We want a training set for people who've lost the use of their left hand after a stroke, so they can exercise at home instead of waiting for a therapist. It's an air-driven glove for the weak hand, plus a wireless glove for the healthy right hand; the weak hand copies what the healthy one does, finger by finger. It has to open the hand as well as close it. Start with size M: hands 166 to 185 mm long and 80 to 95 mm wide. Each finger should curl at least 160 degrees over all its joints and the thumb 90, and each digit should carry 100 g at its tip. The whole hand should close within 5 seconds.

These people tire quickly, so no more than 250 g on the weak hand. Anything that isn't worn goes on a bedside table, within 185 x 155 x 75 mm with everything plugged in, not counting hoses and leads. It'll get bumped, so allow for a 50 g knock, and keep it quiet enough to talk over. Run it from the 5 V, 2 A plug-in adapter we already buy, with the 5.5 x 2.1 mm barrel plug. If the power goes, the hand must come free by itself. The healthy hand's glove should do ten hours on a USB-C charge. Figure on half an hour a day for two years.

We expect 30,000 sets a year, and I'd like to build one for under 45 euros, adapter included. We have our own assembly and sewing rooms. Around us are the usual subcontractors for plastics, rubber, sheet metal, machining, textiles and electronics, and we buy a lot from catalogues.

The designer's answer:

**What a weak hand asks for**

The hardest static case is 100 g at the tip of a straight middle finger. From its first bending gap to the end of its pocket is 103 mm, so that joint needs 0.98 N × 103 mm = 101 N mm. The other digits have 82 to 96 mm. The wearer's own stiffness comes on top and varies too much to put a number on.

The 250 g limit settles where the air is made. Two pumps at 62 g and eight valves at 11 g already come to 212 g, which leaves 38 g for a glove. So pumps, valves and electronics go into a table unit, and only hoses reach the hand.

**Bellows on the back of each digit**

A bellows along the palm side would straighten the finger under pressure and could only grip by vacuum. At 80 kPa that is 9.9 N, against 14.8 N from 120 kPa of pressure, and it would lie where the object goes. On the back, pressure does the gripping and vacuum the opening.

A bellows alone only gets longer. To curl the digit, something under it must hold back. That is a 1 mm polyester stay, overlocked into the edge of a stretch panel while the panel is stretched by a quarter. The bellows' axis lies 11 mm above the panel, and that offset makes the couple.

The crests are 17 mm, the roots 10 mm and the wall 0.6 mm, with two smaller folds of 15.2 mm inside each clip. The mean working area is 124 mm², so 120 kPa gives 14.8 N and 163 N mm at a straight finger. I estimate that the stretched folds take 5.5 N of this in a fist, which leaves (14.8 − 5.5) × 11 = 102 N mm. The thumb's bellows sits 40 degrees round from the plane of the thumb's joints, so it keeps 163 × cos 40° = 125 N mm when straight, against the 0.98 × 87 = 85 N mm it needs. Fully curled it keeps 102 × cos 40° = 78 N mm, and the lever to its tip has shrunk to about 73 mm, which needs 72 N mm.

**One tube, many anchors**

Each digit has one seamless TPU tube, injection moulded in a stack of inserts round one core and blown off it. Its 8.8 mm inner roots must pass the core's 15.8 mm crests, a stretch of 80%, so the material has to be a soft rubber. The tube is moulded as it sits on a straight finger, and a vented glove therefore lies open.

A pressurised tube this slender would bow off the finger, so it is anchored every 14 mm. Acetal ring clips snap over a root of the tube, through a 9 mm mouth, and onto nylon (PA6) feet. The feet have four holes, so that a button sewing machine can stitch them on. There are 29 clips in a set, or 870,000 a year, which pays for multi-cavity moulds and a single clip design.

At the tip the tube ends in a closed button inside a nylon cap. The cap snaps over a nylon foot, which is stitched through the panel to a plate 16.5 × 14 mm that spreads the couple inside the fingertip. At the other end the neck is bonded into an ABS root socket with a hose barb. ABS takes the adhesive; acetal and nylon are hard to bond.

**Cloth that is cut flat**

All the glove's cloth is cut flat, by die or laser, and the seams give it its shape. The back is 2 mm loop-faced fabric, so the hook tab of the palm strap closes anywhere on it. The cuff opens at the little finger's edge, because a stiff hand can't be pushed through a closed one. The finger pockets are 22 × 17 mm inside.

**Five fingers from one air circuit**

Separate pressure and vacuum valves for each finger would mean ten valves and two rails. Instead, two three-way valves reverse the pumps between filling and emptying one common rail, and five normally open valves each hold one finger while the others move. With a vent valve that makes eight. The price is that one finger can't fill while another empties; they take turns.

The vent valve is normally open too. When the supply drops, every finger valve opens to the rail and the rail opens to the room. The power key cuts that supply through its own latch, without the controller.

A relief valve on the rail opens at 120 kPa and passes the pumps' full flow at 135 kPa. It sets the working pressure, so the 45 euro aim is spared a pressure sensor.

A fist takes about 31 cm³ of free air per finger: 19.6 cm³ at 120 kPa, less the 12 cm³ already in the tube. Five digits take about 155 cm³. Two pumps of 2.6 l/min give 87 cm³/s unloaded and perhaps half that against pressure, so the hand closes in about 4 s. One pump would need about 7 s.

The current is 0.9 A for the pumps, 0.12 A for one reversing valve, 0.48 A for four finger valves, 0.12 A for the vent valve and 0.1 A for the electronics: 1.72 A of the adapter's 2 A.

**Packing the table unit**

Five valves at 11 mm pitch take 54 mm. A pump in its foam sleeve takes 30.4 mm on each side, so 115 mm lie within the 136 mm between the walls at the pumps' height. The rail lies across the middle, with valves before and behind it. Ribs of both ABS shells squeeze the sleeves by 1 mm, so the pumps touch no hard plastic, and foam covers the room ports of the reversing valves.

Two ribbed ABS bars hold the valves down. Under a steady 50 g, five valves push with 27 N. The ribs keep the bar at about 28 MPa, where a flat strip would see 61 MPa and yield.

The board hangs under the top, where touch keys and display work through a smoked panel. The five hoses end in one acetal plug that seals in O-rings in the unit's socket, and a key pin 1 mm longer than the spigots stops a reversed plug before any of them enters.

**Reading the healthy hand**

Bend sensors would give an angle, but five of them cost more than five reed switches and magnets. Each soft TPE holder grips a reed switch on one side of a joint and a magnet on the other, and the bending finger swings the magnet away. The weak hand therefore copies open or closed, and not how far. The knit glove is bought. A box on its wrist holds the radio, the charger and a 250 mAh cell.

**Building and opening it up**

All sewing comes first: feet, sockets and tip plates go onto the cloth while it lies open, then the pockets. Only then are the necks bonded, the tubes laid on their feet, and clips and caps snapped over. In the unit, everything pneumatic goes into the lower shell from above; board and power socket go into the upper one. The looms are 120 mm longer than their way, so the open shells can lie side by side. Four screws from below close the case.

**Check against the brief**

- Fit on hands of size M: to be tested.
- Copying finger by finger: open or closed only, and by turns when fingers move opposite ways. The buyer must say whether that is enough; if not, it needs bend sensors to copy how far, and ten valves on two rails to move fingers opposite ways at once.
- Curl: laid out for 200 degrees on three fingers, 180 on the little finger and 110 on the thumb; to be tested on first bellows.
- 100 g at each tip: met on paper for the four fingers, with 163 N mm against 101 at the straight middle finger. The thumb has 125 against 85 when straight, but only 78 against 72 when fully curled, and the folds' share is an estimate; to be tested. The 6 N mm left must also lift the thumb and its bellows, so that bellows must sit nearer the plane of the thumb's joints.
- Opening the hand: 9.9 N of vacuum per digit; to be tested on stiff hands.
- Closing within 5 s: about 4 s by calculation, to be tested.
- 250 g on the hand: estimated at 170 g with hoses, to be weighed.
- Table space: met, at 165.5 × 137 × 67.5 mm with both plugs in, against 185 × 155 × 75 mm. The grip of the power plug takes 22.5 mm of the width.
- Adapter: met, at 1.72 A of 2 A, with the pumps started softly.
- Hand free without power: met by the normally open valves.
- Knock: not shown for the valve bars. A steady 50 g gives 28 MPa against about 40 for ABS, but a short pulse can load them up to 1.8 times as hard. They need higher ribs, or a sum with the pulse's length. To be tested for the whole unit.
- Noise: to be tested.
- Ten hours on a charge: met, 250 mAh / 20 mA = 12.5 h.
- Two years' use: to be tested. The life of the bellows and their stripping from the core both need a trial on first mouldings.
- 45 euros: not costed; parts, moulds and sewing time must be priced before release. Catalogue pumps and valves, reed switches, the relief valve and flat-cut cloth serve it.

Other weak spots are the thumb, which loses a quarter of its couple to the angle of its bellows, and steep shut-offs in the moulds of tip cap and tip foot, which the toolmaker should lean by a few degrees.

design.py (build123d, millimetres) builds the pieces and their assembly, and ends with product, the parts list, where each made piece names the folder of its shop programs. Its other words: bodies: what moves as one, the first standing still; joins: how the copies of a body hold; joints: a tree, each at 0 in the pose drawn; cables: drawn only; order: each copy with the way it comes from, and how far; show: about six seconds of the product at work; stands: false if it is held, hung or bolted down; mounted: what a wall, door or bench holds; beside: lies by the product; tube: a soft hose that may be pinched shut; flexes: a piece that bends as the hinge; slings: cloth or cord fast to two bodies; limbs: a latch, tab or flap that bends as part of its piece; yearly: how many are made in a year; spec: the ratings, loads, sizes and flows of such a product; drives: what moves each axis; tools: tool points with their payload. Part 1 of 3:

FILE: design.py
"""Pneumatic hand rehabilitation glove (left hand, size M), its wireless mirror glove and its pump unit."""

import functools
import math
from collections import namedtuple

from build123d import *


# ---------------------------------------------------------------- finger actuators
# A digit lies along x, with z out of the back of the finger and z = 0 on its fabric.
PITCH = 14  # from anchor to anchor
AXIS_HEIGHT = 11  # bellows axis over the fabric
CREST_D, FOLDS = 17, 3  # between two clips
CLIP_D, CLIP_WIDTH = 17, 6.5
SMALL_CREST_D, LAND = 15.2, 0.5  # two more folds lie in each clip, with a land for its web between them
FOLD_PITCH = (PITCH - LAND) / (FOLDS + 2)
ROOT_D, SKIN, CREST_RADIUS, GROOVE_RADIUS = 10, 0.6, 0.8, 0.25  # the folds' roots, their wall and their outside radii
NECK = 5.5  # the smooth open end of the tube, in its socket
BUTTON_D, BUTTON_THICKNESS, BUTTON_WALL = 12.4, 1.8, 1  # the tube's closed tip
CLIP_WALL, CLIP_WEB, CLIP_PLAY, CLIP_MOUTH, CLIP_LEAD_IN = 0.8, 0.8, 0.2, 9, 0.8  # the clips are open below; their web snaps over a land
CLIP_FOOT_SIZE, EAR_HEIGHT, EAR_CATCH, EAR_LEAD_IN, SNAP_PLAY = (5, 15.1, 2.6), 1.4, 1, 0.6, 0.15  # and their barbs under the ears of a sewn foot
BUTTONHOLES, BUTTONHOLE_D = (2.4, 4.6), 1.3  # a button sewing machine stitches each foot on
CAP_FOOT, CAP_NECK, CAP_COLLAR, CAP_POCKET, CAP_WALL = 18, 1.5, 5, 2.3, 1.3
CAP_WINDOW, CAP_SILL = (4.6, 5), 8  # in each side of the cap; a hook of the tip foot catches on its sill
TIP_SOLE, TIP_HEEL, TIP_STITCHES = (14, 1.6), 2.3, 6.2  # the tip foot's width and thickness, its reach behind the cap, and its rows of stitches
HOOK_WALL, HOOK_TOP, HOOK_CATCH = 1.2, 10.6, 0.6  # strained by 2.5%; 15 N push the cap home
TIP_PLATE_REAR, TIP_PLATE_SIZE = 6.5, (16.5, 14, 1.2)  # the backing inside each fingertip
ROOT_FOOT, END_WALL = 16, 1.6
ROOT_SOLE, SOLE_CENTRE, SOLE_RIB = (18, 2), -10, (1.6, 5.5)  # the root socket's sole runs back under the hose, and is round about that centre
SOLE_HOLE_CIRCLE, SOLE_HOLES = 12, (90, 135, 225, 270)  # a bar tack on each side, 5 mm clear of the socket
NECK_SEAT, SEAT_WALL = 10.1, 1.3  # the neck is bonded into it over 170 mm2, and the pressure holds it against the bond
DRAFT = 1

# ---------------------------------------------------------------- hoses and barbs
HOSE_D, TUBE_D, HOSE_BORE = 6, 5, 3  # ribbon hose 6 x 3 outside the unit, hose 5 x 3 inside it
LONG_BARB, SHORT_BARB = 8, 5.5  # for hose of 3 mm bore, outside and inside the unit
BARB_CRESTS = {LONG_BARB: 4.3, SHORT_BARB: 3.9}
BARB_STEP, BARB_CONE, BARB_TIP = 0.2, 2.6, 3
BARB_BORE, CORED_BORE = 2, 1.85  # in bought parts, and at the root of a mould's tapered pin

# ---------------------------------------------------------------- training glove
CLOTH, THIN_CLOTH, TAPE = 2, 1.5, 1
# All its cloth is cut flat, and only curves round the hand.
PANEL_WIDTH, ROOT_WIDTH = 26, 18  # the orange panel on the back of a digit, and what bends of it within the yoke
SHORT_TIP, LONG_TIP, THUMB_TIP = 14, 21, 26  # from the last anchor to the panel's round end
POCKET_SIZE, POCKET_SEAM = (22, 17), 2  # the room under the panel, and how far short of the tip it ends
STAGGER = 1  # the pockets are divided this far behind the panels
OVERLOCK_D = 1.8  # the bead round each panel; a stay of braided polyester, 1 mm and 300 N, is sewn into it while the panel is stretched by a quarter
# The hand stands along z with its back toward -y. Its back is flat under each digit's anchors; its other flats are given at the cuff and at the knuckles.
HAND = Pos(93, 8, 379) * Rot(0, -4, 0) * Rot(0, 0, 18)
HAND_SPAN, KNUCKLES = (-1, 120), 90
THUMB_SIDE, PALM_SIDE, LITTLE_SIDE, LITTLE_TURN = (32, 51), (22, 15.5), (-32, -60), 15
HAND_CORNERS = (14, 20, 10, 10, 11, 10)  # from the little finger's knuckle over the back and round the palm
SIDE_SEAM = 2  # y of the seams between back and palm
BORDER = [(-70, 97), (-59, 85), (-50, 86), (-30, 88), (-8, 89), (12, 91), (60, 90)]  # x and z of the seam between black and orange
YOKE_EDGE = [(60, 95), (44, 106), (29, 106), (29, 119), (-1, 119), (-1, 113), (-38, 113), (-47, 117), (-58, 117)]  # it rises to the webs between the fingers
ZIGZAG, THREAD_D = (3, 2.5), 0.6  # pitch and width of that seam's stitches
PALM_TOP, PALM_STRAP, STRAP_START, STRAP_LAP = 80, (68, 86), -38, 4
# The gusset wraps the ball of the thumb: its thickness, its reach to each side of the thumb's axis, and the height of its upper edge
BALL_DEPTH, BALL_REACH, BALL_TOP = 30, (21, 60), 64
BALL_HEEL, BALL_SEAM = Plane((41, 2, 10), z_dir=(-0.2, 0.35, -1)), 0.5  # a flat piece closes it toward the wrist, beyond the root socket's sole; its seams leave room for slanting edges
BINDING, VENT = (0, 8), 2  # the glove opens at the little finger's edge
WRIST_BAND, BAND_END, WRIST_STRAP, STRAP_END = (15, 38), -4, (9, 37), 5
# Each hook tab goes on round the edge of the hand, and is sewn onto its strap there
STRAP_TAB_SIZE, STRAP_TAB_VIEW = (70, 29), Rot(0, 0, -70) * Pos(10, -14, 22) * Rot(0, 2, 0)  # the wrist strap's tab, and the place of its tip, seen along y
PALM_TAB_SIZE, PALM_TAB_VIEW = (80, 19), Rot(0, 0, 55) * Pos(3, -28, 24) * Rot(0, 111, 0)  # the palm strap's tab runs down from the thumb's web
BOX_STITCH = (18, 9)  # the diamond of stitches on each tab

# at: the root socket's foot on the hand. lean: to the left. roll: about its own length. tilt: toward the viewer.
# gaps: groups of folds. fixed: those over the back of the hand, which the wearer's bones keep straight.
# pocket: the first anchor with a pocket under it. sweep: summed range. guide: roll of the wearer's joint axes.
Digit = namedtuple("Digit", "at lean roll tilt gaps fixed pocket sweep guide tip")
DIGITS = {
    "thumb": Digit((49.5, 12, 28), -17.5, 22, -28, 7, 2, 3, 110, 62, THUMB_TIP),
    "index": Digit((31.5, -16, 72), 3.5, 18, -1, 7, 1, 3, 200, 5, SHORT_TIP),
    "middle": Digit((4, -19.55, 86.5), 9, 0, -3, 7, 0, 2, 200, 0, SHORT_TIP),
    "ring": Digit((-21.5, -20.05, 77), 10.5, 0, -3, 7, 1, 4, 200, 0, LONG_TIP),
    "little": Digit((-44.5, -15, 63), 17, -22, -4, 6, 1, 4, 180, -6, LONG_TIP),
}

# ---------------------------------------------------------------- mirror glove
KNIT_WALL, RIBS, RIB_DEPTH = 1.2, 26, 0.5
KNIT_CUFF_ROWS = [(0, -29, 30, 23), (10, -36, 36, 27), (22, -37, 39, 28), (35, -30, 41, 25), (48, -27, 42, 23)]  # height, left, right, half depth
# The hand's outline runs like a belt round circles: x, z, radius (negative in a hollow), and how far the circle moves along x toward the flat of the back.
KNIT_OUTLINE = [
    (41, 25, -1, -29), (52, 47, -10, -29), (45, 123, 30, -1),  # wrist and edge of the hand
    (72.5, 158.5, 9.7, 0), (57, 131, -0.8, 0), (43, 183.5, 9.3, 0), (33, 135, -0.8, 0),  # little and ring finger, each with its web
    (1, 152, 30, -1), (13.5, 189, 10, 0), (6, 138, -0.8, 0), (-16.5, 180.5, 10.5, 0), (-31.5, 125, -14, 1),  # middle and index finger
    (-28, 111, -3, 0), (-64.5, 134.5, 12, 0), (-78, 82, -30, 6), (-18, 75, 22, 19), (-32, 48, -5, 29), (-29, 25, -1, 29),  # thumb, its ball and the wrist
]
KNIT_ROUND, KNIT_DEPTH, KNIT_TAPER = 10, 29, 0.117  # the width of its rounded edge, its half depth at z = 0, and what that loses in each mm
KNIT = Pos(-169, -150, 345) * Rot(0, 0, 25)
# at: the sensor's seat over the sensed joint. middle: x and z of that joint. width: the room that the finger has there.
Finger = namedtuple("Finger", "at lean roll tilt middle width")
FINGERS = {
    "thumb": Finger((-65.9, -5.8, 117.8), 32, -66, 13, (-55.5, 124.3), 34),
    "index": Finger((-13.6, -10.3, 159), 2, -9, -5, (-14, 159), 32),
    "middle": Finger((17.6, -9.3, 166.5), 1, 3, -7, (16.5, 166.5), 30),
    "ring": Finger((48.5, -9.3, 157), 1, 27, -8, (44, 157), 24),
    "little": Finger((70.3, -12.4, 137.2), -14, 14, -7, (68, 137.8), 21),
}
# A sensor lies along x, with the finger's joint at x = 0.
REED_BLOCK, SENSOR_GAP, MAGNET_BLOCK = 14, 12, 6.5
SENSOR_WIDTH, SENSOR_AXIS, SENSOR_CROWN, SENSOR_STRIP = 11.5, 8.5, 4.6, 1.2
REED_D, REED_LENGTH, REED_GAP = 5.5, 28, 0.5
MAGNET_D, MAGNET_LENGTH, MAGNET_WALL, MAGNET_LIP = 5, 3, 1.5, 4
SENSOR_GRIP = 0.4  # the soft holder is this much tighter than capsule and magnet
SENSED_RANGE = 90

# The wrist box lies on z = 0, with y toward the fingers.
BOX_SIZE, BOX_CORNER, BOX_HEIGHT, BOX_SEAM, BOX_WALL = (45, 36), 8, 16.4, 9, 1.5
FACE_RIM, FACE_FILM = 2.7, 0.2
BOX = KNIT * Pos(27.5, -20.9, 62.5) * Rot(0, 3, 4) * Rot(85, 0, 0)
LEAD_D = 1.3  # each core of a twin lead
# Where each lead enters the box: x, y, and the way it points out, in degrees from x.
LEAD_PORTS = {"thumb": (-BOX_SIZE[0] / 2, 7, 180), "index": (-5.5, BOX_SIZE[1] / 2, 90), "middle": (0, BOX_SIZE[1] / 2, 90), "ring": (5.5, BOX_SIZE[1] / 2, 90), "little": (BOX_SIZE[0] / 2, 7, 0)}
LEAD_PAD, LEAD_GRIP, LEAD_PINCH = 5, 3.4, 0.3  # from the outside of the box to the solder pads, and to the end of the rib that pinches the lead
LEAD_WAYS = {  # the loose curves over the back of the knit glove
    "thumb": [(-53, -6, 82), (-46, -12, 71), (-36, -19, 68), (-22, -26, 74), (-8, -31, 76)],
    "index": [(-14, -23, 121), (-14, -22, 105), (-6, -24, 95), (9, -27, 92), (20, -30, 89)],
    "middle": [(13, -23, 133), (5, -22, 122), (5, -23, 108), (14, -26, 98), (26, -29, 91)],
    "ring": [(46, -21, 128), (30, -23, 124), (21, -24, 115), (23, -26, 103), (32, -28, 91)],
    "little": [(60, -23, 110), (47, -25, 113), (44, -25, 105), (57, -24, 100), (65, -22, 88), (61, -24, 76)],
}
RADIO_BOARD, RADIO_CORNER, RADIO_THICKNESS, RADIO_HOLE = (41, 32), BOX_CORNER - 2, 1, 2.4
BOX_SCREWS, BOX_SCREW_SEAT = [(-12, 12.9), (12, -12.9)], 12
BOX_RESTS = [(-18.5, -8), (18.5, 0)]
BOX_KEY, BOX_LAMP, USB_NOTCH = (9, 5), (0, -5.5), (9.6, 3.6)
USB_TONGUE = (11, 0.8)  # it carries the USB-C socket out until its mouth is flush with the box, so that a plug goes its full 6.2 mm in
BOX_KEY_HEIGHT, KEY_WINDOW, LAMP_WINDOW = 7, 14, 3  # over this window 5 N bend the smoked film down onto the key
CELL_SIZE, CELL_PADS = (31.5, 20, 5), [(18, -8), (18, -5.5), (18, -3)]  # plus, minus, thermistor

# ---------------------------------------------------------------- pump unit
UNIT_SIZE, UNIT_CORNER, SEAM, WALL = (143, 121), 38, 32, 2.2
BELLY, SHELL_DRAFT, SHELL_EDGE, LIP = 95, 1.5, 3.5, 2  # the walls swell on that radius toward the seam
TOP = 2 * SEAM
PANEL_RIM, PANEL_THICKNESS = 10, 1
DECK = TOP - PANEL_THICKNESS - WALL  # underside of the top
FOOT_D, FOOT_HEIGHT = 12, 3.5
UNIT = Pos(150, -145, FOOT_HEIGHT)
SCREW_D, SCREW_LENGTH, SCREW_PILOT, SCREW_CLEAR, BOSS_D, BOSS_HEIGHT = 2.9, 9.5, 2.3, 3.2, 6, 8.5
CASE_SCREWS, FEET, BOARD_SCREWS = (49, 38), (35, 42), (28, 35)  # each four times, mirrored
MAIN_BOARD, BOARD_CORNER, BOARD_THICKNESS = (66, 80), 3, 1.6
POST_D, WELL_D = 10.6, 7.4  # the posts for the case screws, and the wells in them
BOARD_TOP = DECK - BOSS_HEIGHT
SCREW_SEAT = BOARD_TOP - BOARD_THICKNESS
DISPLAY_AT, DISPLAY_WINDOW = (0, 2), (43, 15)
KEYS, KEY_D = [(13 * k, -23) for k in range(-2, 3)], 8  # mode, plus, power, minus, start and pause
PUMP_X, PUMP_Z, PUMP_ROLL = 47, 19, 20
MOTOR_D, PUMP_D, PUMP_FRONT, PUMP_JOINT, PUMP_REAR, OUTLET_OFFSET = 24.4, 27, -24, -3, 28, 6
SLEEVE_WALL, SLEEVE_SPAN, SLEEVE_SQUEEZE, CRADLES = 3, (1, 23), 1, (6, 18)
VALVE_SIZE, VALVE_HEAD, VALVE_VENT = (10, 20, 12), 8, 3
VALVE_PITCH, VALVE_Y, VALVE_Z = 11, 19, WALL + VALVE_SIZE[2] / 2
VALVE_PORT = VALVE_HEAD / 2 + 1  # root of the side barb over the valve's axis
PORTS = [VALVE_PITCH * k for k in range(-2, 3)]  # little finger to thumb
RAIL_D, RAIL_LENGTH, RAIL_BORE, RAIL_RESTS = 7, 56, 4, (-16.5, 16.5)
RAIL_ROWS = {1: PORTS, -1: PORTS[:4]}  # behind the rail, five finger valves; before it, the vent valve, valve A, the relief valve and valve B
STOPPER_HEAD = 1.5
BAR_Y, BAR_SCREWS, BAR_SIZE = (37, -33), 31, (70, 9, BOARD_THICKNESS)
BAR_Z = WALL + VALVE_SIZE[2]
TEE_BODY, HOSE_GAP = 3.5, 0.2
LINK = VALVE_Y - VALVE_HEAD / 2 - RAIL_D / 2 - 2 * HOSE_GAP  # length of the short straight hoses
SUCTION_TEE = (-VALVE_PITCH, -VALVE_Y, VALVE_Z + VALVE_PORT + LINK + 2 * HOSE_GAP + TEE_BODY)
DELIVERY_TEE = (VALVE_PITCH, -39, 28)
SILENCER_SIZE = (32, 10, 5)
JACK_AT, JACK_D, JACK_FLATS, JACK_FLANGE, JACK_DEPTH = (70, -10, 41), 8, 7, 10, 13  # its flats key it in the upper shell
JACK_PAD, JACK_WALL = 13, 2.6  # the flat seat that its nut clamps
PANEL_NUT_PITCH, PANEL_NUT_AF, PANEL_NUT_T = 0.75, 10, 2
PLUGS = {  # where each loom plugs into the underside of the board
    "supply": (26, -10), "left pump": (-26, 14), "right pump": (26, 14), "valve A": (-VALVE_PITCH, -34), "valve B": (VALVE_PITCH, -34),
    **{f"valve {k + 1}": (x, 27) for k, x in enumerate(PORTS)}, "vent valve": (-26, 1),
}
Series = namedtuple("Series", "pitch size mated")
LOOM_SERIES, HEADER_WALL = Series(2, (5.9, 4.5, 6), 8), 0.5  # JST PH, two ways
SUPPLY_SERIES = Series(2.5, (7.4, 5.75, 7), 9.8)  # JST XH, two ways: the supply's plug fits no other header

# The air socket and its plug lie on the outside of the rear wall, with z pointing out
SOCKET = UNIT * Pos(0, UNIT_SIZE[1] / 2, SEAM) * Rot(-90, 0, 0)
SOCKET_LAND, SOCKET_FLANGE, SOCKET_SLOT, SOCKET_WALL, SOCKET_DEPTH = (68, 13), (74, 18), 3.1, 1.6, 10.6
SPIGOT_D, SPIGOT_LENGTH, CORD, GLAND = 4, 9, 1.5, (6.4, 2)  # for O-rings 4 x 1.5, squeezed by a fifth
LATCH_PLAY = 0.2  # before and behind the bezel
PLUG_SIZE, PLUG_FACE, PLUG_WALL = (55, 11.5, 14), SOCKET_WALL + LATCH_PLAY, 1.5
PLUG_WINDOW = (50, LONG_BARB - BARB_CONE)  # in both sides, to see that each hose is home
LATCH_X, LATCH_WIDTH, LATCH_CATCH, LATCH_TRAVEL = 31.1, 5, 0.8, 1.1  # LATCH_X: the outer face of each arm
KEY_PIN, KEY_PIN_D, KEY_PIN_LENGTH = (VALVE_PITCH / 2, 3.2), 2.6, SPIGOT_LENGTH + 1  # it stops a reversed plug before any spigot enters
BEZEL_PEGS = [(side * x, y) for side in (-1, 1) for x, rows in ((1.5 * VALVE_PITCH, [-3.2]), (26.5, [-3.8, 3.8])) for y in rows]  # two stand beside each latch
PEG_D, PEG_LENGTH = 2, 1.4  # their tips locate the bezel for welding
SHEAR_STEP, SHEAR_DEPTH = 0.25, 0.9  # their thicker roots melt into the socket's holes

# The five-way ribbon hose: middle x, y, z, its twist from the x axis, and the pitch of its ways.
RIBBON = [(126, -12, 336, 66, 6.7), (127, -12, 312, 72, HOSE_D), (133, -14, 265, 71, HOSE_D), (140, -16, 205, 68, HOSE_D), (147, -18, 150, 56, HOSE_D + 0.1), (151, -21, 100, 28, HOSE_D + 0.3), (150, -34, 56, 4, 8.5)]
HOSE_WAYS = {  # where its ways are peeled apart, over the back of the hand
    "little": [(66, -28, 412), (80, -29, 396), (97, -28, 380), (111, -26, 360)],
    "ring": [(91, -28, 422), (101, -26, 400), (112, -22, 376), (119, -19, 356)],
    "middle": [(111, -19, 436), (116, -19, 411), (120, -16, 385), (124, -13, 357)],
    "index": [(136, -6, 422), (136, -6, 400), (132, -7, 374), (129, -7, 354)],
    "thumb": [(143, 15, 390), (137, 7, 375), (131, 1.5, 356)],
}

# ---------------------------------------------------------------- mains adapter, with a Europlug CEE 7/16
POWER_SUPPLY_ADAPTER_W = 44  # case width
POWER_SUPPLY_ADAPTER_L = 72  # case height on the wall
POWER_SUPPLY_ADAPTER_DEEP = 31  # how far it stands out from the socket
POWER_SUPPLY_ADAPTER_PIN = 4  # mains pin diameter
POWER_SUPPLY_ADAPTER_PITCH = 18.6  # between the mains pins
POWER_SUPPLY_ADAPTER_BARREL = 5.5  # DC plug, outside diameter
POWER_SUPPLY_ADAPTER_BORE = 2.1  # DC plug, hole; its inside is plus
ADAPTER = Pos(300, -70, POWER_SUPPLY_ADAPTER_W / 2) * Rot(0, 90, 0)


UP, DOWN = (Align.CENTER, Align.CENTER, Align.MIN), (Align.CENTER, Align.CENTER, Align.MAX)


def limb_frame(limb):
    """Turns x to run along a digit and z out of its back."""
    at, lean, roll, tilt = limb[:4]
    upright = Location(Plane((0, 0, 0), x_dir=(0, 0, 1), z_dir=(0, -1, 0)))
    return Pos(*at) * Rot(tilt, 0, 0) * Rot(0, -lean, 0) * Rot(0, 0, roll) * upright


def point(frame, x, y, z):
    return tuple((frame * Pos(x, y, z)).position)


def way(frame, x, y, z):
    return tuple((frame * Pos(x, y, z)).position - frame.position)


def barb(length):
    """A solid hose barb along z, from its root."""
    crest, shoulder = BARB_CRESTS[length] / 2, length - BARB_CONE
    with BuildPart() as stem:
        with BuildSketch(Plane.XZ):
            Polygon((0, 0), (crest - BARB_STEP + 0.06, 0), (crest - BARB_STEP, shoulder - 0.4), (crest, shoulder), (BARB_TIP / 2 + 0.25, length - 0.3), (BARB_TIP / 2, length), (0, length), align=None)
        revolve(axis=Axis.Z)
    return stem.part


def post(x, y, start, end, diameter, draft=0.6):
    """A round post or hole that narrows from start to end."""
    with BuildPart() as cone:
        with BuildSketch(Plane.XY.offset(start)):
            with Locations((x, y)):
                Circle(diameter / 2)
        extrude(amount=end - start, taper=draft)
    return cone.part


def rib(x, y, start, end, length, width, draft=0.5):
    """A rib or slot that narrows from start to end."""
    with BuildPart() as blade:
        with BuildSketch(Plane.XY.offset(start)):
            with Locations((x, y)):
                Rectangle(length, width)
        extrude(amount=end - start, taper=draft)
    return blade.part


def arch(foot, height, radius):
    """A round crown at that height on a flat foot."""
    reach = math.hypot(foot / 2, height)
    slope = math.atan2(-height, foot / 2) + math.acos(radius / reach)
    shoulder = (radius * math.cos(slope), height + radius * math.sin(slope))
    with BuildSketch() as outline:
        with BuildLine():
            Polyline((-shoulder[0], shoulder[1]), (-foot / 2, 0), (foot / 2, 0), shoulder)
            ThreePointArc(shoulder, (0, height + radius), (-shoulder[0], shoulder[1]))
        make_face()
    return outline.sketch


def belt(turns):
    """Lines and arcs that run round circles, each given by its centre and radius; a negative radius turns to the right."""
    flanks = []
    for (start, before), (end, after) in zip(turns, turns[1:]):
        across = (end - start).normalized().rotate(Axis.Z, -math.degrees(math.acos((before - after) / (end - start).length)))
        flanks.append((start + across * before, end + across * after))
    edges = [Edge.make_line(*flanks[0])]
    for (behind, start), flank in zip(flanks, flanks[1:]):
        edges += [Edge.make_tangent_arc(start, start - behind, flank[0]), Edge.make_line(*flank)]
    return edges


# ================================================================ finger actuators
TUBE_CUT = -LAND / 2 - FOLD_PITCH  # the tube is divided in this root behind each anchor
NECK_FLOOR = CLIP_WIDTH / 2 - NECK
CAP_START = CAP_NECK - CLIP_WIDTH / 2
BUTTON_AT = CAP_START + CAP_COLLAR + CAP_POCKET / 2
CAP_END = BUTTON_AT + CAP_POCKET / 2 + CAP_WALL
HEEL_AT, HOOK_START, HOOK_END = CAP_START - TIP_HEEL, CAP_START + CAP_WALL + SNAP_PLAY, CAP_END - CAP_WALL - SNAP_PLAY
CATCH_AT, CATCH_START, CATCH_WIDTH = CAP_SILL + SNAP_PLAY / 3, (CAP_START + CAP_END - CAP_WINDOW[0]) / 2 + 2 * SNAP_PLAY, 3.5
TIP_HOLES = [((HEEL_AT + HOOK_END + row * TIP_STITCHES) / 2, side * BUTTONHOLES[1] / 2) for row in (-1, 1) for side in (-1, 1)]


def tube_form(first, last, inside=False):
    """A digit's bellows, or the room inside it, along z from its neck at the first anchor to its button at the last."""
    inset = SKIN * inside
    root, groove = ROOT_D / 2 + GROOVE_RADIUS, -GROOVE_RADIUS - inset
    folds = []
    for number in range(first, last):
        start = number * PITCH + LAND / 2
        folds.append((Vector(root, start), groove))
        for count, crest in enumerate((SMALL_CREST_D, *[CREST_D] * FOLDS, SMALL_CREST_D), 1):
            folds.append((Vector(crest / 2 - CREST_RADIUS, start + (count - 0.5) * FOLD_PITCH), CREST_RADIUS - inset))
            folds.append((Vector(root, start + count * FOLD_PITCH), groove))
    neck, tip = first * PITCH + NECK_FLOOR, last * PITCH + BUTTON_AT + BUTTON_THICKNESS / 2 - BUTTON_WALL
    with BuildPart() as form:
        with BuildSketch(Plane.XZ):
            with BuildLine():
                add(belt([(Vector(root, neck), groove), *folds[2:-2], (Vector(root, tip), groove)]))
                Polyline((ROOT_D / 2 - inset, tip), (0, tip), (0, neck), (ROOT_D / 2 - inset, neck))
            make_face()
            if not inside:
                with Locations((0, last * PITCH + BUTTON_AT)):
                    RectangleRounded(BUTTON_D, BUTTON_THICKNESS, 0.8)
                split(bisect_by=Plane.YZ)
        revolve(axis=Axis.Z)
    return form.part


def length_of_tube(first, last, start, end):
    # Each digit has one seamless tube, moulded as it sits on a straight finger. It is drawn gap by gap, so that it can bend
    with BuildPart() as tube:
        add(tube_form(first, last))
        add(tube_form(first, last, inside=True), mode=Mode.SUBTRACT)
        with Locations((0, 0, start)):
            Cylinder(CREST_D, end - start, align=UP, mode=Mode.INTERSECT)
    return tube.part


def make_bellows_neck():
    return length_of_tube(0, 1, NECK_FLOOR, PITCH + TUBE_CUT)


def make_bellows():
    return length_of_tube(-1, 1, TUBE_CUT, PITCH + TUBE_CUT)


def make_bellows_end():
    return length_of_tube(-1, 0, TUBE_CUT, CAP_END)


def make_clip_foot():
    length, width, height = CLIP_FOOT_SIZE
    ear = width / 2
    waist = ear - EAR_CATCH - SNAP_PLAY
    with BuildPart() as foot:
        with BuildSketch(Plane.YZ):
            Polygon((0, 0), (waist, 0), (waist, EAR_HEIGHT), (ear, EAR_HEIGHT), (ear, height - EAR_LEAD_IN), (ear - EAR_LEAD_IN, height), (0, height), align=None)
            mirror(about=Plane.YZ)
        extrude(amount=length / 2, both=True)
        with BuildSketch():
            with GridLocations(1, CLIP_MOUTH - 2 * SNAP_PLAY + ear, 1, 2):  # for the clip's web
                Rectangle(CLIP_WEB + 2 * SNAP_PLAY, ear)
            with GridLocations(*BUTTONHOLES, 2, 2):
                Circle(BUTTONHOLE_D / 2)
        extrude(amount=height, mode=Mode.SUBTRACT)
        add(rib(0, 0, height, AXIS_HEIGHT - (SMALL_CREST_D + CLIP_PLAY) / 2, length, 1.4))  # it keeps the tube up in the clip
    return foot.part


def clip_mouth():
    """The bore for a land, and the way up to it through the web."""
    with BuildSketch() as mouth:
        with Locations((0, AXIS_HEIGHT)):
            Circle((ROOT_D + CLIP_PLAY) / 2)
        Rectangle(CLIP_MOUTH, AXIS_HEIGHT, align=(Align.CENTER, Align.MIN))
        Trapezoid(CLIP_MOUTH + 2 * CLIP_LEAD_IN, CLIP_LEAD_IN, 45, align=(Align.CENTER, Align.MIN))
    return mouth.sketch


def clip_room():
    """On each side of the web: room for a small fold and for the foot, between two barbs."""
    side, barb_top = CLIP_D / 2 - CLIP_WALL, EAR_HEIGHT - SNAP_PLAY
    tip = CLIP_FOOT_SIZE[1] / 2 - EAR_CATCH
    leg = [(side - 0.1, -1), (side - 0.1, 0.1), (tip, barb_top - 0.4), (tip, barb_top), (side, barb_top), (side, AXIS_HEIGHT)]
    with BuildSketch() as room:
        with BuildLine():
            Polyline(*((-y, z) for y, z in leg[::-1]), *leg)
            CenterArc((0, AXIS_HEIGHT), side, 0, 180)
        make_face()
    return room.sketch


def make_ring_clip():
    with BuildPart() as room:
        extrude(Plane.YZ.offset(CLIP_WEB / 2) * clip_room(), amount=CLIP_WIDTH / 2, taper=-0.6)
        web = room.faces().sort_by(Axis.X)[0]
        fillet([edge for edge in web.edges() if edge.center().Z > EAR_HEIGHT], CLIP_WALL / 2)
    with BuildPart() as clip:
        with BuildSketch(Plane.YZ):
            add(arch(CLIP_D, AXIS_HEIGHT, CLIP_D / 2))
        extrude(amount=CLIP_WIDTH / 2, both=True, taper=0.6)
        ends = clip.faces().sort_by(Axis.X)
        fillet([*ends[0].edges(), *ends[-1].edges()], 0.3)
        extrude(Plane.YZ * clip_mouth(), amount=CLIP_WIDTH / 2, both=True, mode=Mode.SUBTRACT)
        for turn in (0, 180):
            add(Rot(0, 0, turn) * room.part, mode=Mode.SUBTRACT)
    return clip.part


def cap_hollow():
    """All that is open toward the cap's sole: the room for the tip foot, the way for the last land, and the button's pocket."""
    with BuildPart() as hollow:
        with BuildSketch(Plane.YZ.offset(BUTTON_AT)):
            add(arch(BUTTON_D + 1.2, AXIS_HEIGHT, BUTTON_D / 2 + 0.3))
        extrude(amount=CAP_POCKET / 2, both=True)
        add(rib(BUTTON_AT, 0, 0, AXIS_HEIGHT + BUTTON_D / 2 + 0.5, CAP_POCKET, CAP_FOOT), mode=Mode.INTERSECT)
        add(rib((CAP_START + CAP_END) / 2, 0, 0, HOOK_TOP + SNAP_PLAY, CAP_END - CAP_START - 2 * CAP_WALL, TIP_SOLE[0] + 3 * SNAP_PLAY))
        with BuildSketch(Plane.YZ.offset(CAP_START)):
            add(arch(ROOT_D + 3 * CLIP_PLAY, AXIS_HEIGHT, (ROOT_D + CLIP_PLAY) / 2))
        extrude(amount=BUTTON_AT - CAP_START)
    return hollow.part


def cap_window(side):
    with BuildPart() as window:
        with BuildSketch(Plane.XZ.offset(-side * ROOT_D / 3)):
            with Locations(((CAP_START + CAP_END) / 2, CAP_SILL)):
                RectangleRounded(*CAP_WINDOW, 0.3, align=(Align.CENTER, Align.MIN))
        extrude(amount=-side * CAP_FOOT / 2, taper=-0.6)
    return window.part


def make_tip_cap():
    # A stiff cup that fits over the hooks of the tip foot. Its end walls bear on their edges, so that the catches take none of the bellows' moment
    with BuildPart() as cap:
        with BuildSketch(Plane.YZ.offset(CAP_START)):
            add(arch(CAP_FOOT, AXIS_HEIGHT, CLIP_D / 2))
        extrude(amount=CAP_END - CAP_START)
        add(rib((CAP_START + CAP_END) / 2, 0, 0, AXIS_HEIGHT + CLIP_D, CAP_END - CAP_START, 2 * CAP_FOOT), mode=Mode.INTERSECT)
        ends = cap.faces().sort_by(Axis.X)
        fillet([edge for edge in [*ends[0].edges(), *ends[-1].edges()] if edge.center().Z > 1], 0.6)
        add([cap_hollow(), cap_window(-1), cap_window(1)], mode=Mode.SUBTRACT)
    return cap.part


def make_tip_foot():
    width, thickness = TIP_SOLE
    side, collar = width / 2, CAP_START + CAP_COLLAR
    barb_tip = side + SNAP_PLAY + HOOK_CATCH
    with BuildPart() as foot:
        with BuildSketch(Plane.YZ.offset(HOOK_START)):  # two hooks, which spring inward as the cap goes on
            Polygon((0, 0), (side - 0.1, 0), (side, CATCH_AT), (side - 0.2, HOOK_TOP), (side - HOOK_WALL + 0.1, HOOK_TOP), (side - HOOK_WALL - 0.1, thickness), (0, thickness), align=None)
            fillet(vertices().sort_by_distance((side - HOOK_WALL, thickness))[0], 0.4)
            mirror(about=Plane.YZ)
        extrude(amount=HOOK_END - HOOK_START)
        with BuildSketch(Plane.YZ.offset(CATCH_START)):
            Polygon((side - 0.5, CATCH_AT), (barb_tip, CATCH_AT), (barb_tip - 0.02, CATCH_AT + 0.4), (side - 0.2, HOOK_TOP), (side - 0.5, HOOK_TOP), align=None)
            mirror(about=Plane.YZ)
        extrude(amount=CATCH_WIDTH)
        with BuildSketch(Plane.XZ):  # they slope away under the button
            Polygon((HOOK_START, 0), (HOOK_END, 0), (HOOK_END - 0.05, CATCH_AT / 2), (collar + 0.2, HOOK_TOP), (HOOK_START + 0.5, HOOK_TOP), (HOOK_START + 0.1, HOOK_TOP - 1), align=None)
        extrude(amount=width, both=True, mode=Mode.INTERSECT)
        add(rib((HEEL_AT + collar) / 2, 0, 0, thickness, collar - HEEL_AT, ROOT_D))
        add(rib(sum(x for x, _ in TIP_HOLES) / 4, 0, thickness, AXIS_HEIGHT - (ROOT_D + CLIP_PLAY) / 2, TIP_STITCHES - 2, 1.4))  # it keeps the land up in the cap
        with BuildSketch():
            with Locations(*TIP_HOLES):
                Circle(BUTTONHOLE_D / 2)
        extrude(amount=thickness, mode=Mode.SUBTRACT)
    return foot.part


def make_tip_plate():
    # The tip foot's stitches go through the panel and this plate, and bear on it. It takes the bellows' 170 N mm with 10 N at each end
    length, width, thickness = TIP_PLATE_SIZE
    with BuildPart() as plate:
        with BuildSketch():
            with Locations((length / 2 - TIP_PLATE_REAR, 0)):
                SlotOverall(length, width)
            with Locations(*TIP_HOLES):
                Circle(BUTTONHOLE_D / 2, mode=Mode.SUBTRACT)
        extrude(amount=-thickness)
        fillet(plate.faces().sort_by(Axis.Z)[0].outer_wire().edges(), 0.6)
    return plate.part


NIPPLE_ROOT = -CLIP_WIDTH / 2 - END_WALL


def socket_hollow():
    """The coring under the root socket's seat."""
    with BuildPart() as hollow:
        with BuildSketch(Plane.YZ.offset(CLIP_WIDTH / 2)):
            with Locations((0, END_WALL)):
                Rectangle(ROOT_FOOT - 2 * END_WALL, AXIS_HEIGHT - NECK_SEAT / 2, align=(Align.CENTER, Align.MIN))
            with Locations((0, AXIS_HEIGHT)):
                Circle(NECK_SEAT / 2 + SEAT_WALL, mode=Mode.SUBTRACT)
            fillet(vertices(), 0.4)
        extrude(amount=-CLIP_WIDTH, taper=DRAFT)
    return hollow.part


def sole_holes():
    with BuildPart() as holes:
        for turn in map(math.radians, SOLE_HOLES):
            add(post(SOLE_CENTRE + SOLE_HOLE_CIRCLE / 2 * math.cos(turn), SOLE_HOLE_CIRCLE / 2 * math.sin(turn), 0, ROOT_SOLE[1], BUTTONHOLE_D + 0.2, DRAFT))
    return holes.part


def root_sole():
    """It rocks on its heel under the bellows' 170 N mm, and lifts the front stitch of each bar tack with 7 N."""
    (width, thickness), face = ROOT_SOLE, CLIP_WIDTH / 2
    heel = SOLE_CENTRE - width / 2
    with BuildPart() as sole:
        with BuildSketch(Plane.YZ.offset(face)):
            Rectangle(2 * width, thickness, align=(Align.CENTER, Align.MIN))
        extrude(amount=heel - face - 1, taper=0.55)
        extrude(Pos(face, 0) * Rot(0, 0, 90) * arch(width + 0.5, face - SOLE_CENTRE, width / 2), amount=thickness, dir=(0, 0, 1), mode=Mode.INTERSECT)
        for x, rib_width, top in ((NIPPLE_ROOT + 0.5, *SOLE_RIB), (heel + 1, SOLE_RIB[0] - 0.4, thickness - 0.5)):
            with BuildSketch(Plane.YZ.offset(x)):
                with Locations((0, top)):
                    Rectangle(rib_width, top - thickness / 2, align=(Align.CENTER, Align.MAX))
        loft()
        add(sole_holes(), mode=Mode.SUBTRACT)
    return sole.part


def make_root_socket():
    face = CLIP_WIDTH / 2
    with BuildPart() as socket:
        with BuildSketch(Plane.YZ.offset(face)):
            add(arch(ROOT_FOOT, AXIS_HEIGHT, CLIP_D / 2))
        extrude(amount=NIPPLE_ROOT - face, taper=DRAFT)
        fillet([edge for edge in socket.faces().sort_by(Axis.X)[0].edges() if edge.center().Z > 1], 0.6)
        add(root_sole())
        add(socket_hollow(), mode=Mode.SUBTRACT)
        with Locations(Location((0, 0, AXIS_HEIGHT), (0, 90, 0))):
            add(post(0, 0, face, NECK_FLOOR, NECK_SEAT + 0.05, 0.5), mode=Mode.SUBTRACT)
        with Locations(Location((NIPPLE_ROOT, 0, AXIS_HEIGHT), (0, -90, 0))):
            add(barb(LONG_BARB))
            add(post(0, 0, LONG_BARB, NIPPLE_ROOT - NECK_FLOOR, CORED_BORE), mode=Mode.SUBTRACT)
    return socket.part


# ================================================================ training glove
def tongue(length, width):
    """A strip along x, square at x = 0 and round at its end."""
    with BuildSketch() as outline:
        Rectangle(length - width / 2, width, align=(Align.MIN, Align.CENTER))
        with Locations((length - width / 2, 0)):
            Circle(width / 2)
        split(bisect_by=Plane.YZ)
    return outline.sketch


def panel_outline(width=PANEL_WIDTH, tip=0):
    """A panel about one anchor, from the middle of the gap behind it to the middle of the next, or to its round tip."""
    with BuildSketch() as outline:
        if tip:
            add(Pos(-PITCH / 2, 0) * tongue(PITCH / 2 + tip, width))
        else:
            Rectangle(PITCH, width)
    return outline.sketch


def flat_panel(outline):
    # The yoke and its four finger roots are one flat panel, and so are each digit's back and each pocket. They are drawn gap by gap, so that they can bend
    with BuildPart() as panel:
        extrude(outline, amount=THIN_CLOTH, dir=(0, 0, -1))
    return panel.part


def make_finger_root():
    return flat_panel(panel_outline(ROOT_WIDTH))


def make_finger_band():
    return flat_panel(panel_outline())


def make_tip_panel():
    return flat_panel(panel_outline(tip=SHORT_TIP))


def make_long_tip_panel():
    return flat_panel(panel_outline(tip=LONG_TIP))


def make_thumb_tip_panel():
    return flat_panel(panel_outline(tip=THUMB_TIP))


def cloth(lining, thickness):
    """Cloth of that thickness outside its lining, the face that lies toward the hand."""
    with BuildPart() as piece:
        add(Solid.thicken(lining, thickness))
    return piece.part


def trimmed(faces, kept):
    return Shell([part for face in faces for part in ShapeList(face.intersect(kept) or []).faces()])


def pocket_lining(tip=0):
    """A trough under the panel. At a fingertip it rises on the slant, and so meets the panel all round its end."""
    (width, depth), start = POCKET_SIZE, -PITCH / 2 - STAGGER
    slope = math.atan2(depth, tip - POCKET_SEAM - start) if tip else 0
    with BuildPart() as trough:
        with BuildSketch(Plane.YZ):
            with Locations((0, 2 * depth)):
                SlotOverall(4 * depth, width, rotation=90)
        extrude(amount=4 * PITCH, both=True)
    with BuildPart() as kept:
        with Locations((start, 0, -THIN_CLOTH)):
            Box(tip + PITCH, 2 * width, 2 * depth, align=(Align.MIN, Align.CENTER, Align.MAX))
    return trimmed((Pos(start, 0, -THIN_CLOTH - depth) * Rot(0, -math.degrees(slope), 0) * trough.part).faces(), kept.part)


def make_finger_pocket():
    return cloth(pocket_lining(), THIN_CLOTH)


def make_tip_pocket():
    return cloth(pocket_lining(SHORT_TIP), THIN_CLOTH)


def make_long_tip_pocket():
    return cloth(pocket_lining(LONG_TIP), THIN_CLOTH)


def make_thumb_tip_pocket():
    return cloth(pocket_lining(THUMB_TIP), THIN_CLOTH)


def hand_flats():
    """The planes round the hand, facing out: under the little, the middle and the index finger, the thumb's side, the palm and the little finger's side."""
    thumb, palm, little = ((high - low) / KNUCKLES for low, high in (THUMB_SIDE, PALM_SIDE, LITTLE_SIDE))
    return [
        *(Plane(limb_frame(DIGITS[name])) for name in ("little", "middle", "index")),
        Plane((THUMB_SIDE[0], 0, 0), z_dir=(1, 0, -thumb)),
        Plane((0, PALM_SIDE[0], 0), z_dir=(0, 1, -palm)),
        Plane((LITTLE_SIDE[0], 0, 0), z_dir=(-1, math.tan(math.radians(LITTLE_TURN)), little)),
    ]


@functools.cache
def hand_form(off=0):
    """The gloved hand, grown by so much: six flats with round corners, which flat cloth covers without stretch."""
    flats = [flat.offset(off) for flat in hand_flats()]
    with BuildPart() as form:
        with Locations((0, 0, HAND_SPAN[0])):
            Box(2 * KNUCKLES, KNUCKLES, HAND_SPAN[1] - HAND_SPAN[0], align=UP)
        for flat in flats:
            split(bisect_by=flat, keep=Keep.BOTTOM)
        for *pair, radius in zip(flats, flats[1:] + flats[:1], HAND_CORNERS):
            fillet(min(form.edges(), key=lambda edge: sum(abs(flat.to_local_coords(edge.center()).Z) for flat in pair)), radius + off)
    return form.part


def round_hand(off, kept):
    return trimmed(hand_form(off).faces().filter_by(Plane.XY, reverse=True), kept)


def through_hand(corners, start, side):
    """The room behind an outline in x and z, from y = start to beyond the back (-1) or the palm (1)."""
    with BuildPart() as room:
        with BuildSketch(Plane.XZ.offset(-start)):
            Polygon(*corners, align=None)
        extrude(amount=KNUCKLES, dir=(0, side, 0))
    return room.part


def across_hand(heights, start, side, left=-KNUCKLES, right=KNUCKLES):
    low, high = heights
    return through_hand([(left, low), (right, low), (right, high), (left, high)], start, side)


def finger_room(name):
    """What bends with a finger, and so is left out of the yoke and the back."""
    digit = DIGITS[name]
    with BuildPart() as room:
        with BuildSketch(limb_frame(digit) * Pos((digit.fixed + 1) * PITCH, 0)):
            add(panel_outline(ROOT_WIDTH))
            with Locations((PITCH, 0), (2 * PITCH, 0), (3 * PITCH, 0)):
                add(panel_outline())
        extrude(amount=2 * CLOTH, both=True)
    return room.part


@functools.cache
def ball_form(inset=0):
    """The ball of the thumb, that far under the gusset's face: flat under the thumb's anchors, and round from there to the palm."""
    thumb = DIGITS["thumb"]
    top = limb_frame(thumb) * Pos((thumb.fixed + 0.5) * PITCH, 0)
    outer, inner = (Vector(BALL_DEPTH / 2 - BALL_REACH[0], -BALL_DEPTH / 2), BALL_DEPTH / 2 - inset), (Vector(BALL_REACH[1], -2 * CLOTH), 2 * CLOTH - inset)
    edges = belt([inner, outer, inner])
    with BuildPart() as form:
        with BuildSketch(top * Plane.YZ.offset(PITCH).location):
            make_face([*edges, Edge.make_line(edges[-1] @ 1, edges[0] @ 0)])
        extrude(amount=HAND_SPAN[1], dir=way(top, -1, 0, 0))
        for end in (Plane(top * Rot(0, 90, 0)), Plane.XY.offset(BALL_TOP), BALL_HEEL, Plane.XZ.offset(-BAND_END)):
            split(bisect_by=end, keep=Keep.BOTTOM)
    return form.part


def back_lining():
    kept = through_hand([(-KNUCKLES, 0), (KNUCKLES, 0), *BORDER[::-1]], SIDE_SEAM, -1)
    return round_hand(-CLOTH, kept - finger_room("little") - ball_form(THIN_CLOTH))


def yoke_lining():
    kept = through_hand([*BORDER[2:], *YOKE_EDGE], SIDE_SEAM, -1)
    return round_hand(-THIN_CLOTH, kept - [finger_room(name) for name in DIGITS if name != "thumb"])


def palm_lining():
    return round_hand(-CLOTH, across_hand((0, PALM_TOP), SIDE_SEAM, 1) - ball_form(THIN_CLOTH))


def gusset_lining():
    along = Vector(*way(limb_frame(DIGITS["thumb"]), 1, 0, 0))
    faces = ball_form(THIN_CLOTH).faces().filter_by(lambda face: abs(face.normal_at().dot(along)) < 0.01)
    return trimmed(faces, across_hand((0, KNUCKLES), BAND_END - 1, 1) - hand_form(BALL_SEAM))


def heel_outline():
    heel = ball_form().faces().filter_by(BALL_HEEL)[0]
    return BALL_HEEL.to_local_coords((heel - hand_form()).faces()[0])


def binding_lining():
    kept = across_hand(BINDING, -KNUCKLES / 2, 1)
    return round_hand(0, kept - Solid.make_box(KNUCKLES, VENT, KNUCKLES, Plane((-KNUCKLES, SIDE_SEAM - VENT / 2, -1))))


def wrist_band_lining():
    return round_hand(0, across_hand(WRIST_BAND, BAND_END, -1))


def wrist_strap_lining():
    return round_hand(0, across_hand(WRIST_STRAP, SIDE_SEAM, 1, right=STRAP_END))


def palm_strap_lining():
    return round_hand(0, across_hand(PALM_STRAP, SIDE_SEAM - STRAP_LAP, 1, left=STRAP_START))


def tab_lining(size, view):
    """Hook tape with a round tip, laid over band and strap."""
    with BuildPart() as kept:
        with BuildSketch(view * Plane.XZ.location):
            add(Pos(-size[0], 0) * tongue(*size))
        extrude(amount=KNUCKLES)
        split(bisect_by=Plane.XY.offset(PALM_STRAP[1]), keep=Keep.BOTTOM)
    return round_hand(THIN_CLOTH, kept.part)


def make_glove_back():
    return cloth(back_lining(), CLOTH)


def make_finger_yoke():
    return cloth(yoke_lining(), THIN_CLOTH)


def make_glove_palm():
    return cloth(palm_lining(), CLOTH)


def make_thumb_gusset():
    return cloth(gusset_lining(), THIN_CLOTH)


def make_thumb_heel():
    with BuildPart() as heel:
        extrude(Pos(0, 0, BALL_SEAM) * heel_outline(), amount=THIN_CLOTH, dir=(0, 0, 1))
    return heel.part


def make_cuff_binding():
    return cloth(binding_lining(), TAPE)


def make_wrist_band():
    return cloth(wrist_band_lining(), THIN_CLOTH)


def make_wrist_strap():
    return cloth(wrist_strap_lining(), THIN_CLOTH)


def make_palm_strap():
    return cloth(palm_strap_lining(), THIN_CLOTH)


def make_strap_tab():
    return cloth(tab_lining(STRAP_TAB_SIZE, STRAP_TAB_VIEW), THIN_CLOTH)


def make_palm_tab():
    return cloth(tab_lining(PALM_TAB_SIZE, PALM_TAB_VIEW), THIN_CLOTH)


# ================================================================ mirror glove
def knit_form(rows, inset=0, ribs=0):
    """An oval tube through the rows, plain or ribbed along its length."""
    with BuildPart() as form:
        for height, left, right, depth in rows:
            with BuildSketch(Plane.XY.offset(height)):
                wide, deep = (right - left) / 2 - inset, depth - inset
                with Locations(((left + right) / 2, 0)):
                    if ribs:
                        steps = [(math.pi * k / ribs, RIB_DEPTH * (k % 2)) for k in range(2 * ribs)]
                        with BuildLine(mode=Mode.PRIVATE) as wave:
                            Spline([((wide + rise) * math.cos(turn), (deep + rise) * math.sin(turn)) for turn, rise in steps], periodic=True)
                        add(Face(wave.wire()))
                    else:
                        Ellipse(wide, deep)
        loft()
    return form.part


def knit_contour(share, inset):
    """The hand's outline, drawn in by that share of its rounded edge."""
    edges = belt([(Vector(x + share * shift, z), radius - share * (KNIT_ROUND - inset) - inset) for x, z, radius, shift in KNIT_OUTLINE])
    return Face(Wire([*edges, Edge.make_line(edges[-1] @ 1, edges[0] @ 0)]))


def knit_hand(inset=0):
    """Palm, webs and digits as one smooth body, lofted from the back to the palm."""
    with BuildPart() as hand:
        for turn in map(math.radians, range(-80, 81, 20)):
            with BuildSketch(Plane((0, (KNIT_DEPTH - inset) * math.sin(turn), 0), x_dir=(1, 0, 0), z_dir=(0, -1, -KNIT_TAPER * math.sin(turn)))):
                add(knit_contour(1 - math.cos(turn), inset))
        loft()
    return hand.part


@functools.cache
def whole_knit():
    with BuildPart() as knit:
        add(knit_hand())
        split(bisect_by=Plane.XY.offset(KNIT_CUFF_ROWS[-1][0]))
        add(knit_hand(KNIT_WALL), mode=Mode.SUBTRACT)
    return knit.part


def past_joint(name):
    """The room of a digit beyond its sensed joint."""
    finger = FINGERS[name]
    with BuildPart() as room:
        with Locations(Pos(finger.middle[0], 0, finger.middle[1]) * Rot(0, -finger.lean, 0)):
            Box(finger.width, 2 * KNIT_DEPTH, 2 * finger.width, align=UP)
    return room.part


def make_knit_glove():
    with BuildPart() as glove:
        add(whole_knit())
        for name in FINGERS:
            add(past_joint(name), mode=Mode.SUBTRACT)
    return glove.part

def make_knit_cuff():
    with BuildPart() as cuff:
        add(knit_form(KNIT_CUFF_ROWS, ribs=RIBS))
        add(knit_form(KNIT_CUFF_ROWS, KNIT_WALL), mode=Mode.SUBTRACT)
    return cuff.part


def make_knit_tip(name):
    with BuildPart() as tip:
        add(whole_knit())
        add(past_joint(name), mode=Mode.INTERSECT)
    return tip.part


SENSOR_START, SENSOR_END = -SENSOR_GAP / 2 - REED_BLOCK, SENSOR_GAP / 2 + MAGNET_BLOCK


def stitch_tunnel(start, length):
    with BuildPart() as tunnel:
        with BuildSketch(Plane.YZ.offset(start)):
            with Locations((0, 3.5)):
                SlotOverall(SENSOR_WIDTH - 3.5, 2.4)
        extrude(amount=length, taper=0.6)
    return tunnel.part


def make_sensor_holder():
    with BuildPart() as holder:
        with BuildSketch(Plane.YZ.offset(SENSOR_START)):
            add(arch(SENSOR_WIDTH, SENSOR_AXIS, SENSOR_CROWN))
        extrude(amount=SENSOR_END - SENSOR_START)
        with BuildSketch(Plane.XZ):  # the gap leaves a strip that is thinnest over the joint
            Polygon((0, SENSOR_STRIP), (SENSOR_GAP / 2 - 0.2, 2.2), (SENSOR_GAP / 2, 14), (-SENSOR_GAP / 2, 14), (0.2 - SENSOR_GAP / 2, 2.2), align=None)
        extrude(amount=SENSOR_WIDTH, both=True, mode=Mode.SUBTRACT)
        with Locations((-SENSOR_GAP / 2 - REED_BLOCK / 2, 0, SENSOR_AXIS)):
            Cylinder((REED_D - SENSOR_GRIP) / 2, REED_BLOCK + 1, rotation=(0, 90, 0), mode=Mode.SUBTRACT)
        with Locations(Location((SENSOR_GAP / 2 + MAGNET_WALL, 0, SENSOR_AXIS), (0, 90, 0))):  # the magnet goes in from the far end, past a lip
            Cylinder((MAGNET_D - SENSOR_GRIP) / 2, MAGNET_LENGTH + 0.2, align=UP, mode=Mode.SUBTRACT)
            Cylinder(MAGNET_LIP / 2, MAGNET_BLOCK, align=UP, mode=Mode.SUBTRACT)
        add(stitch_tunnel(SENSOR_START, REED_BLOCK + 0.2), mode=Mode.SUBTRACT)
        add(stitch_tunnel(SENSOR_END, -MAGNET_BLOCK - 0.2), mode=Mode.SUBTRACT)
    return holder.part


def make_reed_sensor():
    with BuildPart() as reed:
        Cylinder(REED_D / 2, REED_LENGTH, align=UP)
        fillet(reed.edges().filter_by(GeomType.CIRCLE), 0.8)
    return reed.part


def make_magnet():
    with BuildPart() as magnet:
        Cylinder(MAGNET_D / 2, MAGNET_LENGTH, align=UP)
        chamfer(magnet.edges().filter_by(GeomType.CIRCLE), 0.15)
    return magnet.part


def box_form(height, inset=0):
    """Half of the wrist box, drafted away from the seam."""
    with BuildPart() as form:
        with BuildSketch(Plane.XY.offset(BOX_SEAM)):
            RectangleRounded(BOX_SIZE[0] - 2 * inset, BOX_SIZE[1] - 2 * inset, BOX_CORNER - inset)
        extrude(amount=height, taper=DRAFT)
        fillet(form.faces().sort_by(Axis.Z)[-1 if height > 0 else 0].edges(), max(1.6 - inset, 0.4))
    return form.part


def make_wrist_base():
    under_board = BOX_SEAM - RADIO_THICKNESS
    with BuildPart() as base:
        add(box_form(-BOX_SEAM))
        add(box_form(BOX_WALL - BOX_SEAM, BOX_WALL), mode=Mode.SUBTRACT)
        for x, y in BOX_SCREWS:
            add(post(x, y, 1, under_board, 4.6))
            add(rib(x, math.copysign(15.4, y), 1, under_board, 3, 3))
            add(post(x, y, under_board, BOX_WALL - 0.3, 1.8), mode=Mode.SUBTRACT)
        for x, y in BOX_RESTS:
            add(rib(math.copysign(19.6, x), y, 1, under_board, 3.6, 1))
        add(rib(0, -RADIO_BOARD[1] / 2, BOX_SEAM, under_board - 0.2, USB_TONGUE[0] + 2 * USB_TONGUE[1], 2 * USB_TONGUE[1] + 0.4), mode=Mode.SUBTRACT)
        with GridLocations(4, 26, 3, 2):  # sewing holes
            Cylinder(0.8, 2 * BOX_WALL + 0.2, mode=Mode.SUBTRACT)
    return base.part


def lid_notches(reach=0):
    """Openings in the lid's rim for the leads and the charging socket."""
    with BuildPart() as notches:
        ports = [(*port, 2 * LEAD_D + 0.3, LEAD_D + 0.2) for port in LEAD_PORTS.values()]
        for x, y, turn, width, height in [*ports, (0, -BOX_SIZE[1] / 2, -90, *USB_NOTCH)]:
            with BuildSketch(Plane.XY.offset(BOX_SEAM)):
                with Locations(Pos(x, y) * Rot(0, 0, turn)):
                    Rectangle(2 * BOX_WALL + 1 + reach, width)
            extrude(amount=height, taper=3)
    return notches.part


def make_wrist_lid():
    deck = BOX_HEIGHT - FACE_FILM - BOX_WALL
    with BuildPart() as lid:
        add(box_form(BOX_HEIGHT - BOX_SEAM))
        add(box_form(deck - BOX_SEAM, BOX_WALL), mode=Mode.SUBTRACT)
        for x, y in BOX_SCREWS:
            add(post(x, y, deck + 0.5, BOX_SCREW_SEAT - 1.3, 6.6))
            add(rib(x, math.copysign(15.4, y), deck + 0.5, BOX_SCREW_SEAT - 1.3, 4.4, 3))
            add(post(x, y, BOX_SCREW_SEAT - 1, BOX_SEAM, 4.6))
            add(post(x, y, BOX_HEIGHT, BOX_SCREW_SEAT, 4.6), mode=Mode.SUBTRACT)
            add(post(x, y, BOX_SEAM, BOX_SCREW_SEAT, 2.5, 0), mode=Mode.SUBTRACT)
        for x, y, turn in LEAD_PORTS.values():  # these ribs hold the leads down on the board
            with Locations(Pos(x, y) * Rot(0, 0, turn)):
                add(rib(-(LEAD_GRIP + 1) / 2, 0, deck + 0.5, BOX_SEAM + LEAD_D - LEAD_PINCH, LEAD_GRIP - 1, 2 * LEAD_D))
        with BuildSketch(Plane.XY.offset(BOX_HEIGHT)):
            add(face_outline(0.1))
        extrude(amount=-FACE_FILM, mode=Mode.SUBTRACT)
        for (x, y), diameter in ((BOX_KEY, KEY_WINDOW), (BOX_LAMP, LAMP_WINDOW)):
            add(post(x, y, deck, BOX_HEIGHT, diameter, 0), mode=Mode.SUBTRACT)
        add(lid_notches(), mode=Mode.SUBTRACT)
    return lid.part


def face_outline(play=0):
    with BuildSketch() as outline:
        RectangleRounded(*(size - 2 * (FACE_RIM - play) for size in BOX_SIZE), BOX_CORNER - FACE_RIM + play)
    return outline.sketch


def make_wrist_face():
    with BuildPart() as face:
        extrude(face_outline(), amount=FACE_FILM)
    return face.part


def make_radio_board():
    with BuildPart() as board:
        with BuildSketch():
            RectangleRounded(*RADIO_BOARD, RADIO_CORNER)
            with Locations((0, -RADIO_BOARD[1] / 2)):
                Trapezoid(USB_TONGUE[0] + 2 * USB_TONGUE[1], USB_TONGUE[1], 45, rotation=180, align=(Align.CENTER, Align.MIN))
            with Locations(*BOX_SCREWS):
                Circle(RADIO_HOLE / 2, mode=Mode.SUBTRACT)
        extrude(amount=RADIO_THICKNESS)
    return board.part


def make_cell():
    with BuildPart() as cell:
        Box(*CELL_SIZE, align=UP)
        fillet(cell.edges().filter_by(Axis.X), 1.5)
    return cell.part


def make_screw(diameter=SCREW_D):
    head, height = 1.9 * diameter, 0.83 * diameter
    with BuildPart() as screw:
        with BuildSketch(Plane.XZ):
            Polygon((0, -SCREW_LENGTH), (0.1 * diameter, -SCREW_LENGTH), (diameter / 2, 0.8 * diameter - SCREW_LENGTH), (diameter / 2, 0), (head / 2, 0), (head / 2, 0.58 * height), (0.33 * head, height), (0, height), align=None)
        revolve(axis=Axis.Z)
        with BuildSketch(Plane.XY.offset(height)):
            Rectangle(diameter, 0.22 * diameter)
            Rectangle(0.22 * diameter, diameter)
        extrude(amount=-0.55 * height, mode=Mode.SUBTRACT)
    return screw.part


# ================================================================ pump unit
def four(x, y):
    return [(x, y), (-x, y), (-x, -y), (x, -y)]


def unit_outline(inset):
    with BuildSketch() as outline:
        RectangleRounded(UNIT_SIZE[0] - 2 * inset, UNIT_SIZE[1] - 2 * inset, UNIT_CORNER - inset)
    return outline.sketch


@functools.cache
def shell_form(inset=0, height=SEAM):
    """Half of the housing from the seam up, that far inside its skin."""
    x, y = (size / 2 - UNIT_CORNER for size in UNIT_SIZE)
    with BuildSketch() as side:
        with Locations((UNIT_CORNER - BELLY * math.cos(math.radians(SHELL_DRAFT)), -BELLY * math.sin(math.radians(SHELL_DRAFT)))):
            Circle(BELLY - inset)
        Rectangle(UNIT_CORNER + 1, height, align=(Align.MIN, Align.MIN), mode=Mode.INTERSECT)
        fillet(side.vertices().group_by(Axis.Y)[-1].sort_by(Axis.X)[-1], SHELL_EDGE - inset)
    with BuildPart() as form:
        Box(x, y, height, align=Align.MIN)
        extrude(Pos(x, y) * Plane.XZ.location * side.sketch, amount=y, dir=(0, -1, 0))
        extrude(Pos(x, y) * Plane.YZ.location * side.sketch, amount=x, dir=(-1, 0, 0))
        revolve(Pos(x, y) * Plane.XZ.location * side.sketch, Axis((x, y, 0), (0, 0, 1)), 90)
        mirror(about=Plane.YZ)
        mirror(about=Plane.XZ)
    return form.part


UPPER, LOWER = Pos(0, 0, SEAM), Pos(0, 0, SEAM) * Rot(180, 0, 0)


def seam_openings():
    """What the air socket takes out of both shells."""
    with BuildPart() as openings:
        with BuildSketch(Plane.XZ.offset(-UNIT_SIZE[1] / 2)):
            with Locations((0, SEAM)):
                RectangleRounded(SOCKET_LAND[0] + 0.3, SOCKET_LAND[1] + 0.3, 4.15)
        extrude(amount=SOCKET_SLOT + 1, both=True)
    return openings.part


def jack_opening():
    """The keyed hole for the power socket, and the spot face for its flange."""
    with BuildPart() as opening:
        with BuildSketch(Plane(JACK_AT, x_dir=(0, 1, 0), z_dir=(1, 0, 0)).offset(-JACK_WALL)):
            Circle(JACK_D / 2 + 0.1)
            Rectangle(JACK_FLANGE, JACK_FLATS + 0.15, mode=Mode.INTERSECT)
        extrude(amount=JACK_WALL, taper=-0.6)
        with Locations(Location(JACK_AT, (0, 90, 0))):
            add(post(0, 0, 0, WALL, JACK_FLANGE + 0.5, -3))
    return opening.part


def pump_cradles(start, end):
    """Ribs that rise from start to end and sink into the pumps' sleeves."""
    with BuildPart() as cradles:
        for side in (-1, 1):
            for y in CRADLES:
                add(rib(side * PUMP_X, y, start, end, 24, 1.5))
            with Locations((side * PUMP_X, 0, PUMP_Z)):
                Cylinder(MOTOR_D / 2 + SLEEVE_WALL - SLEEVE_SQUEEZE, 2 * PUMP_REAR, rotation=(90, 0, 0), mode=Mode.SUBTRACT)
    return cradles.part
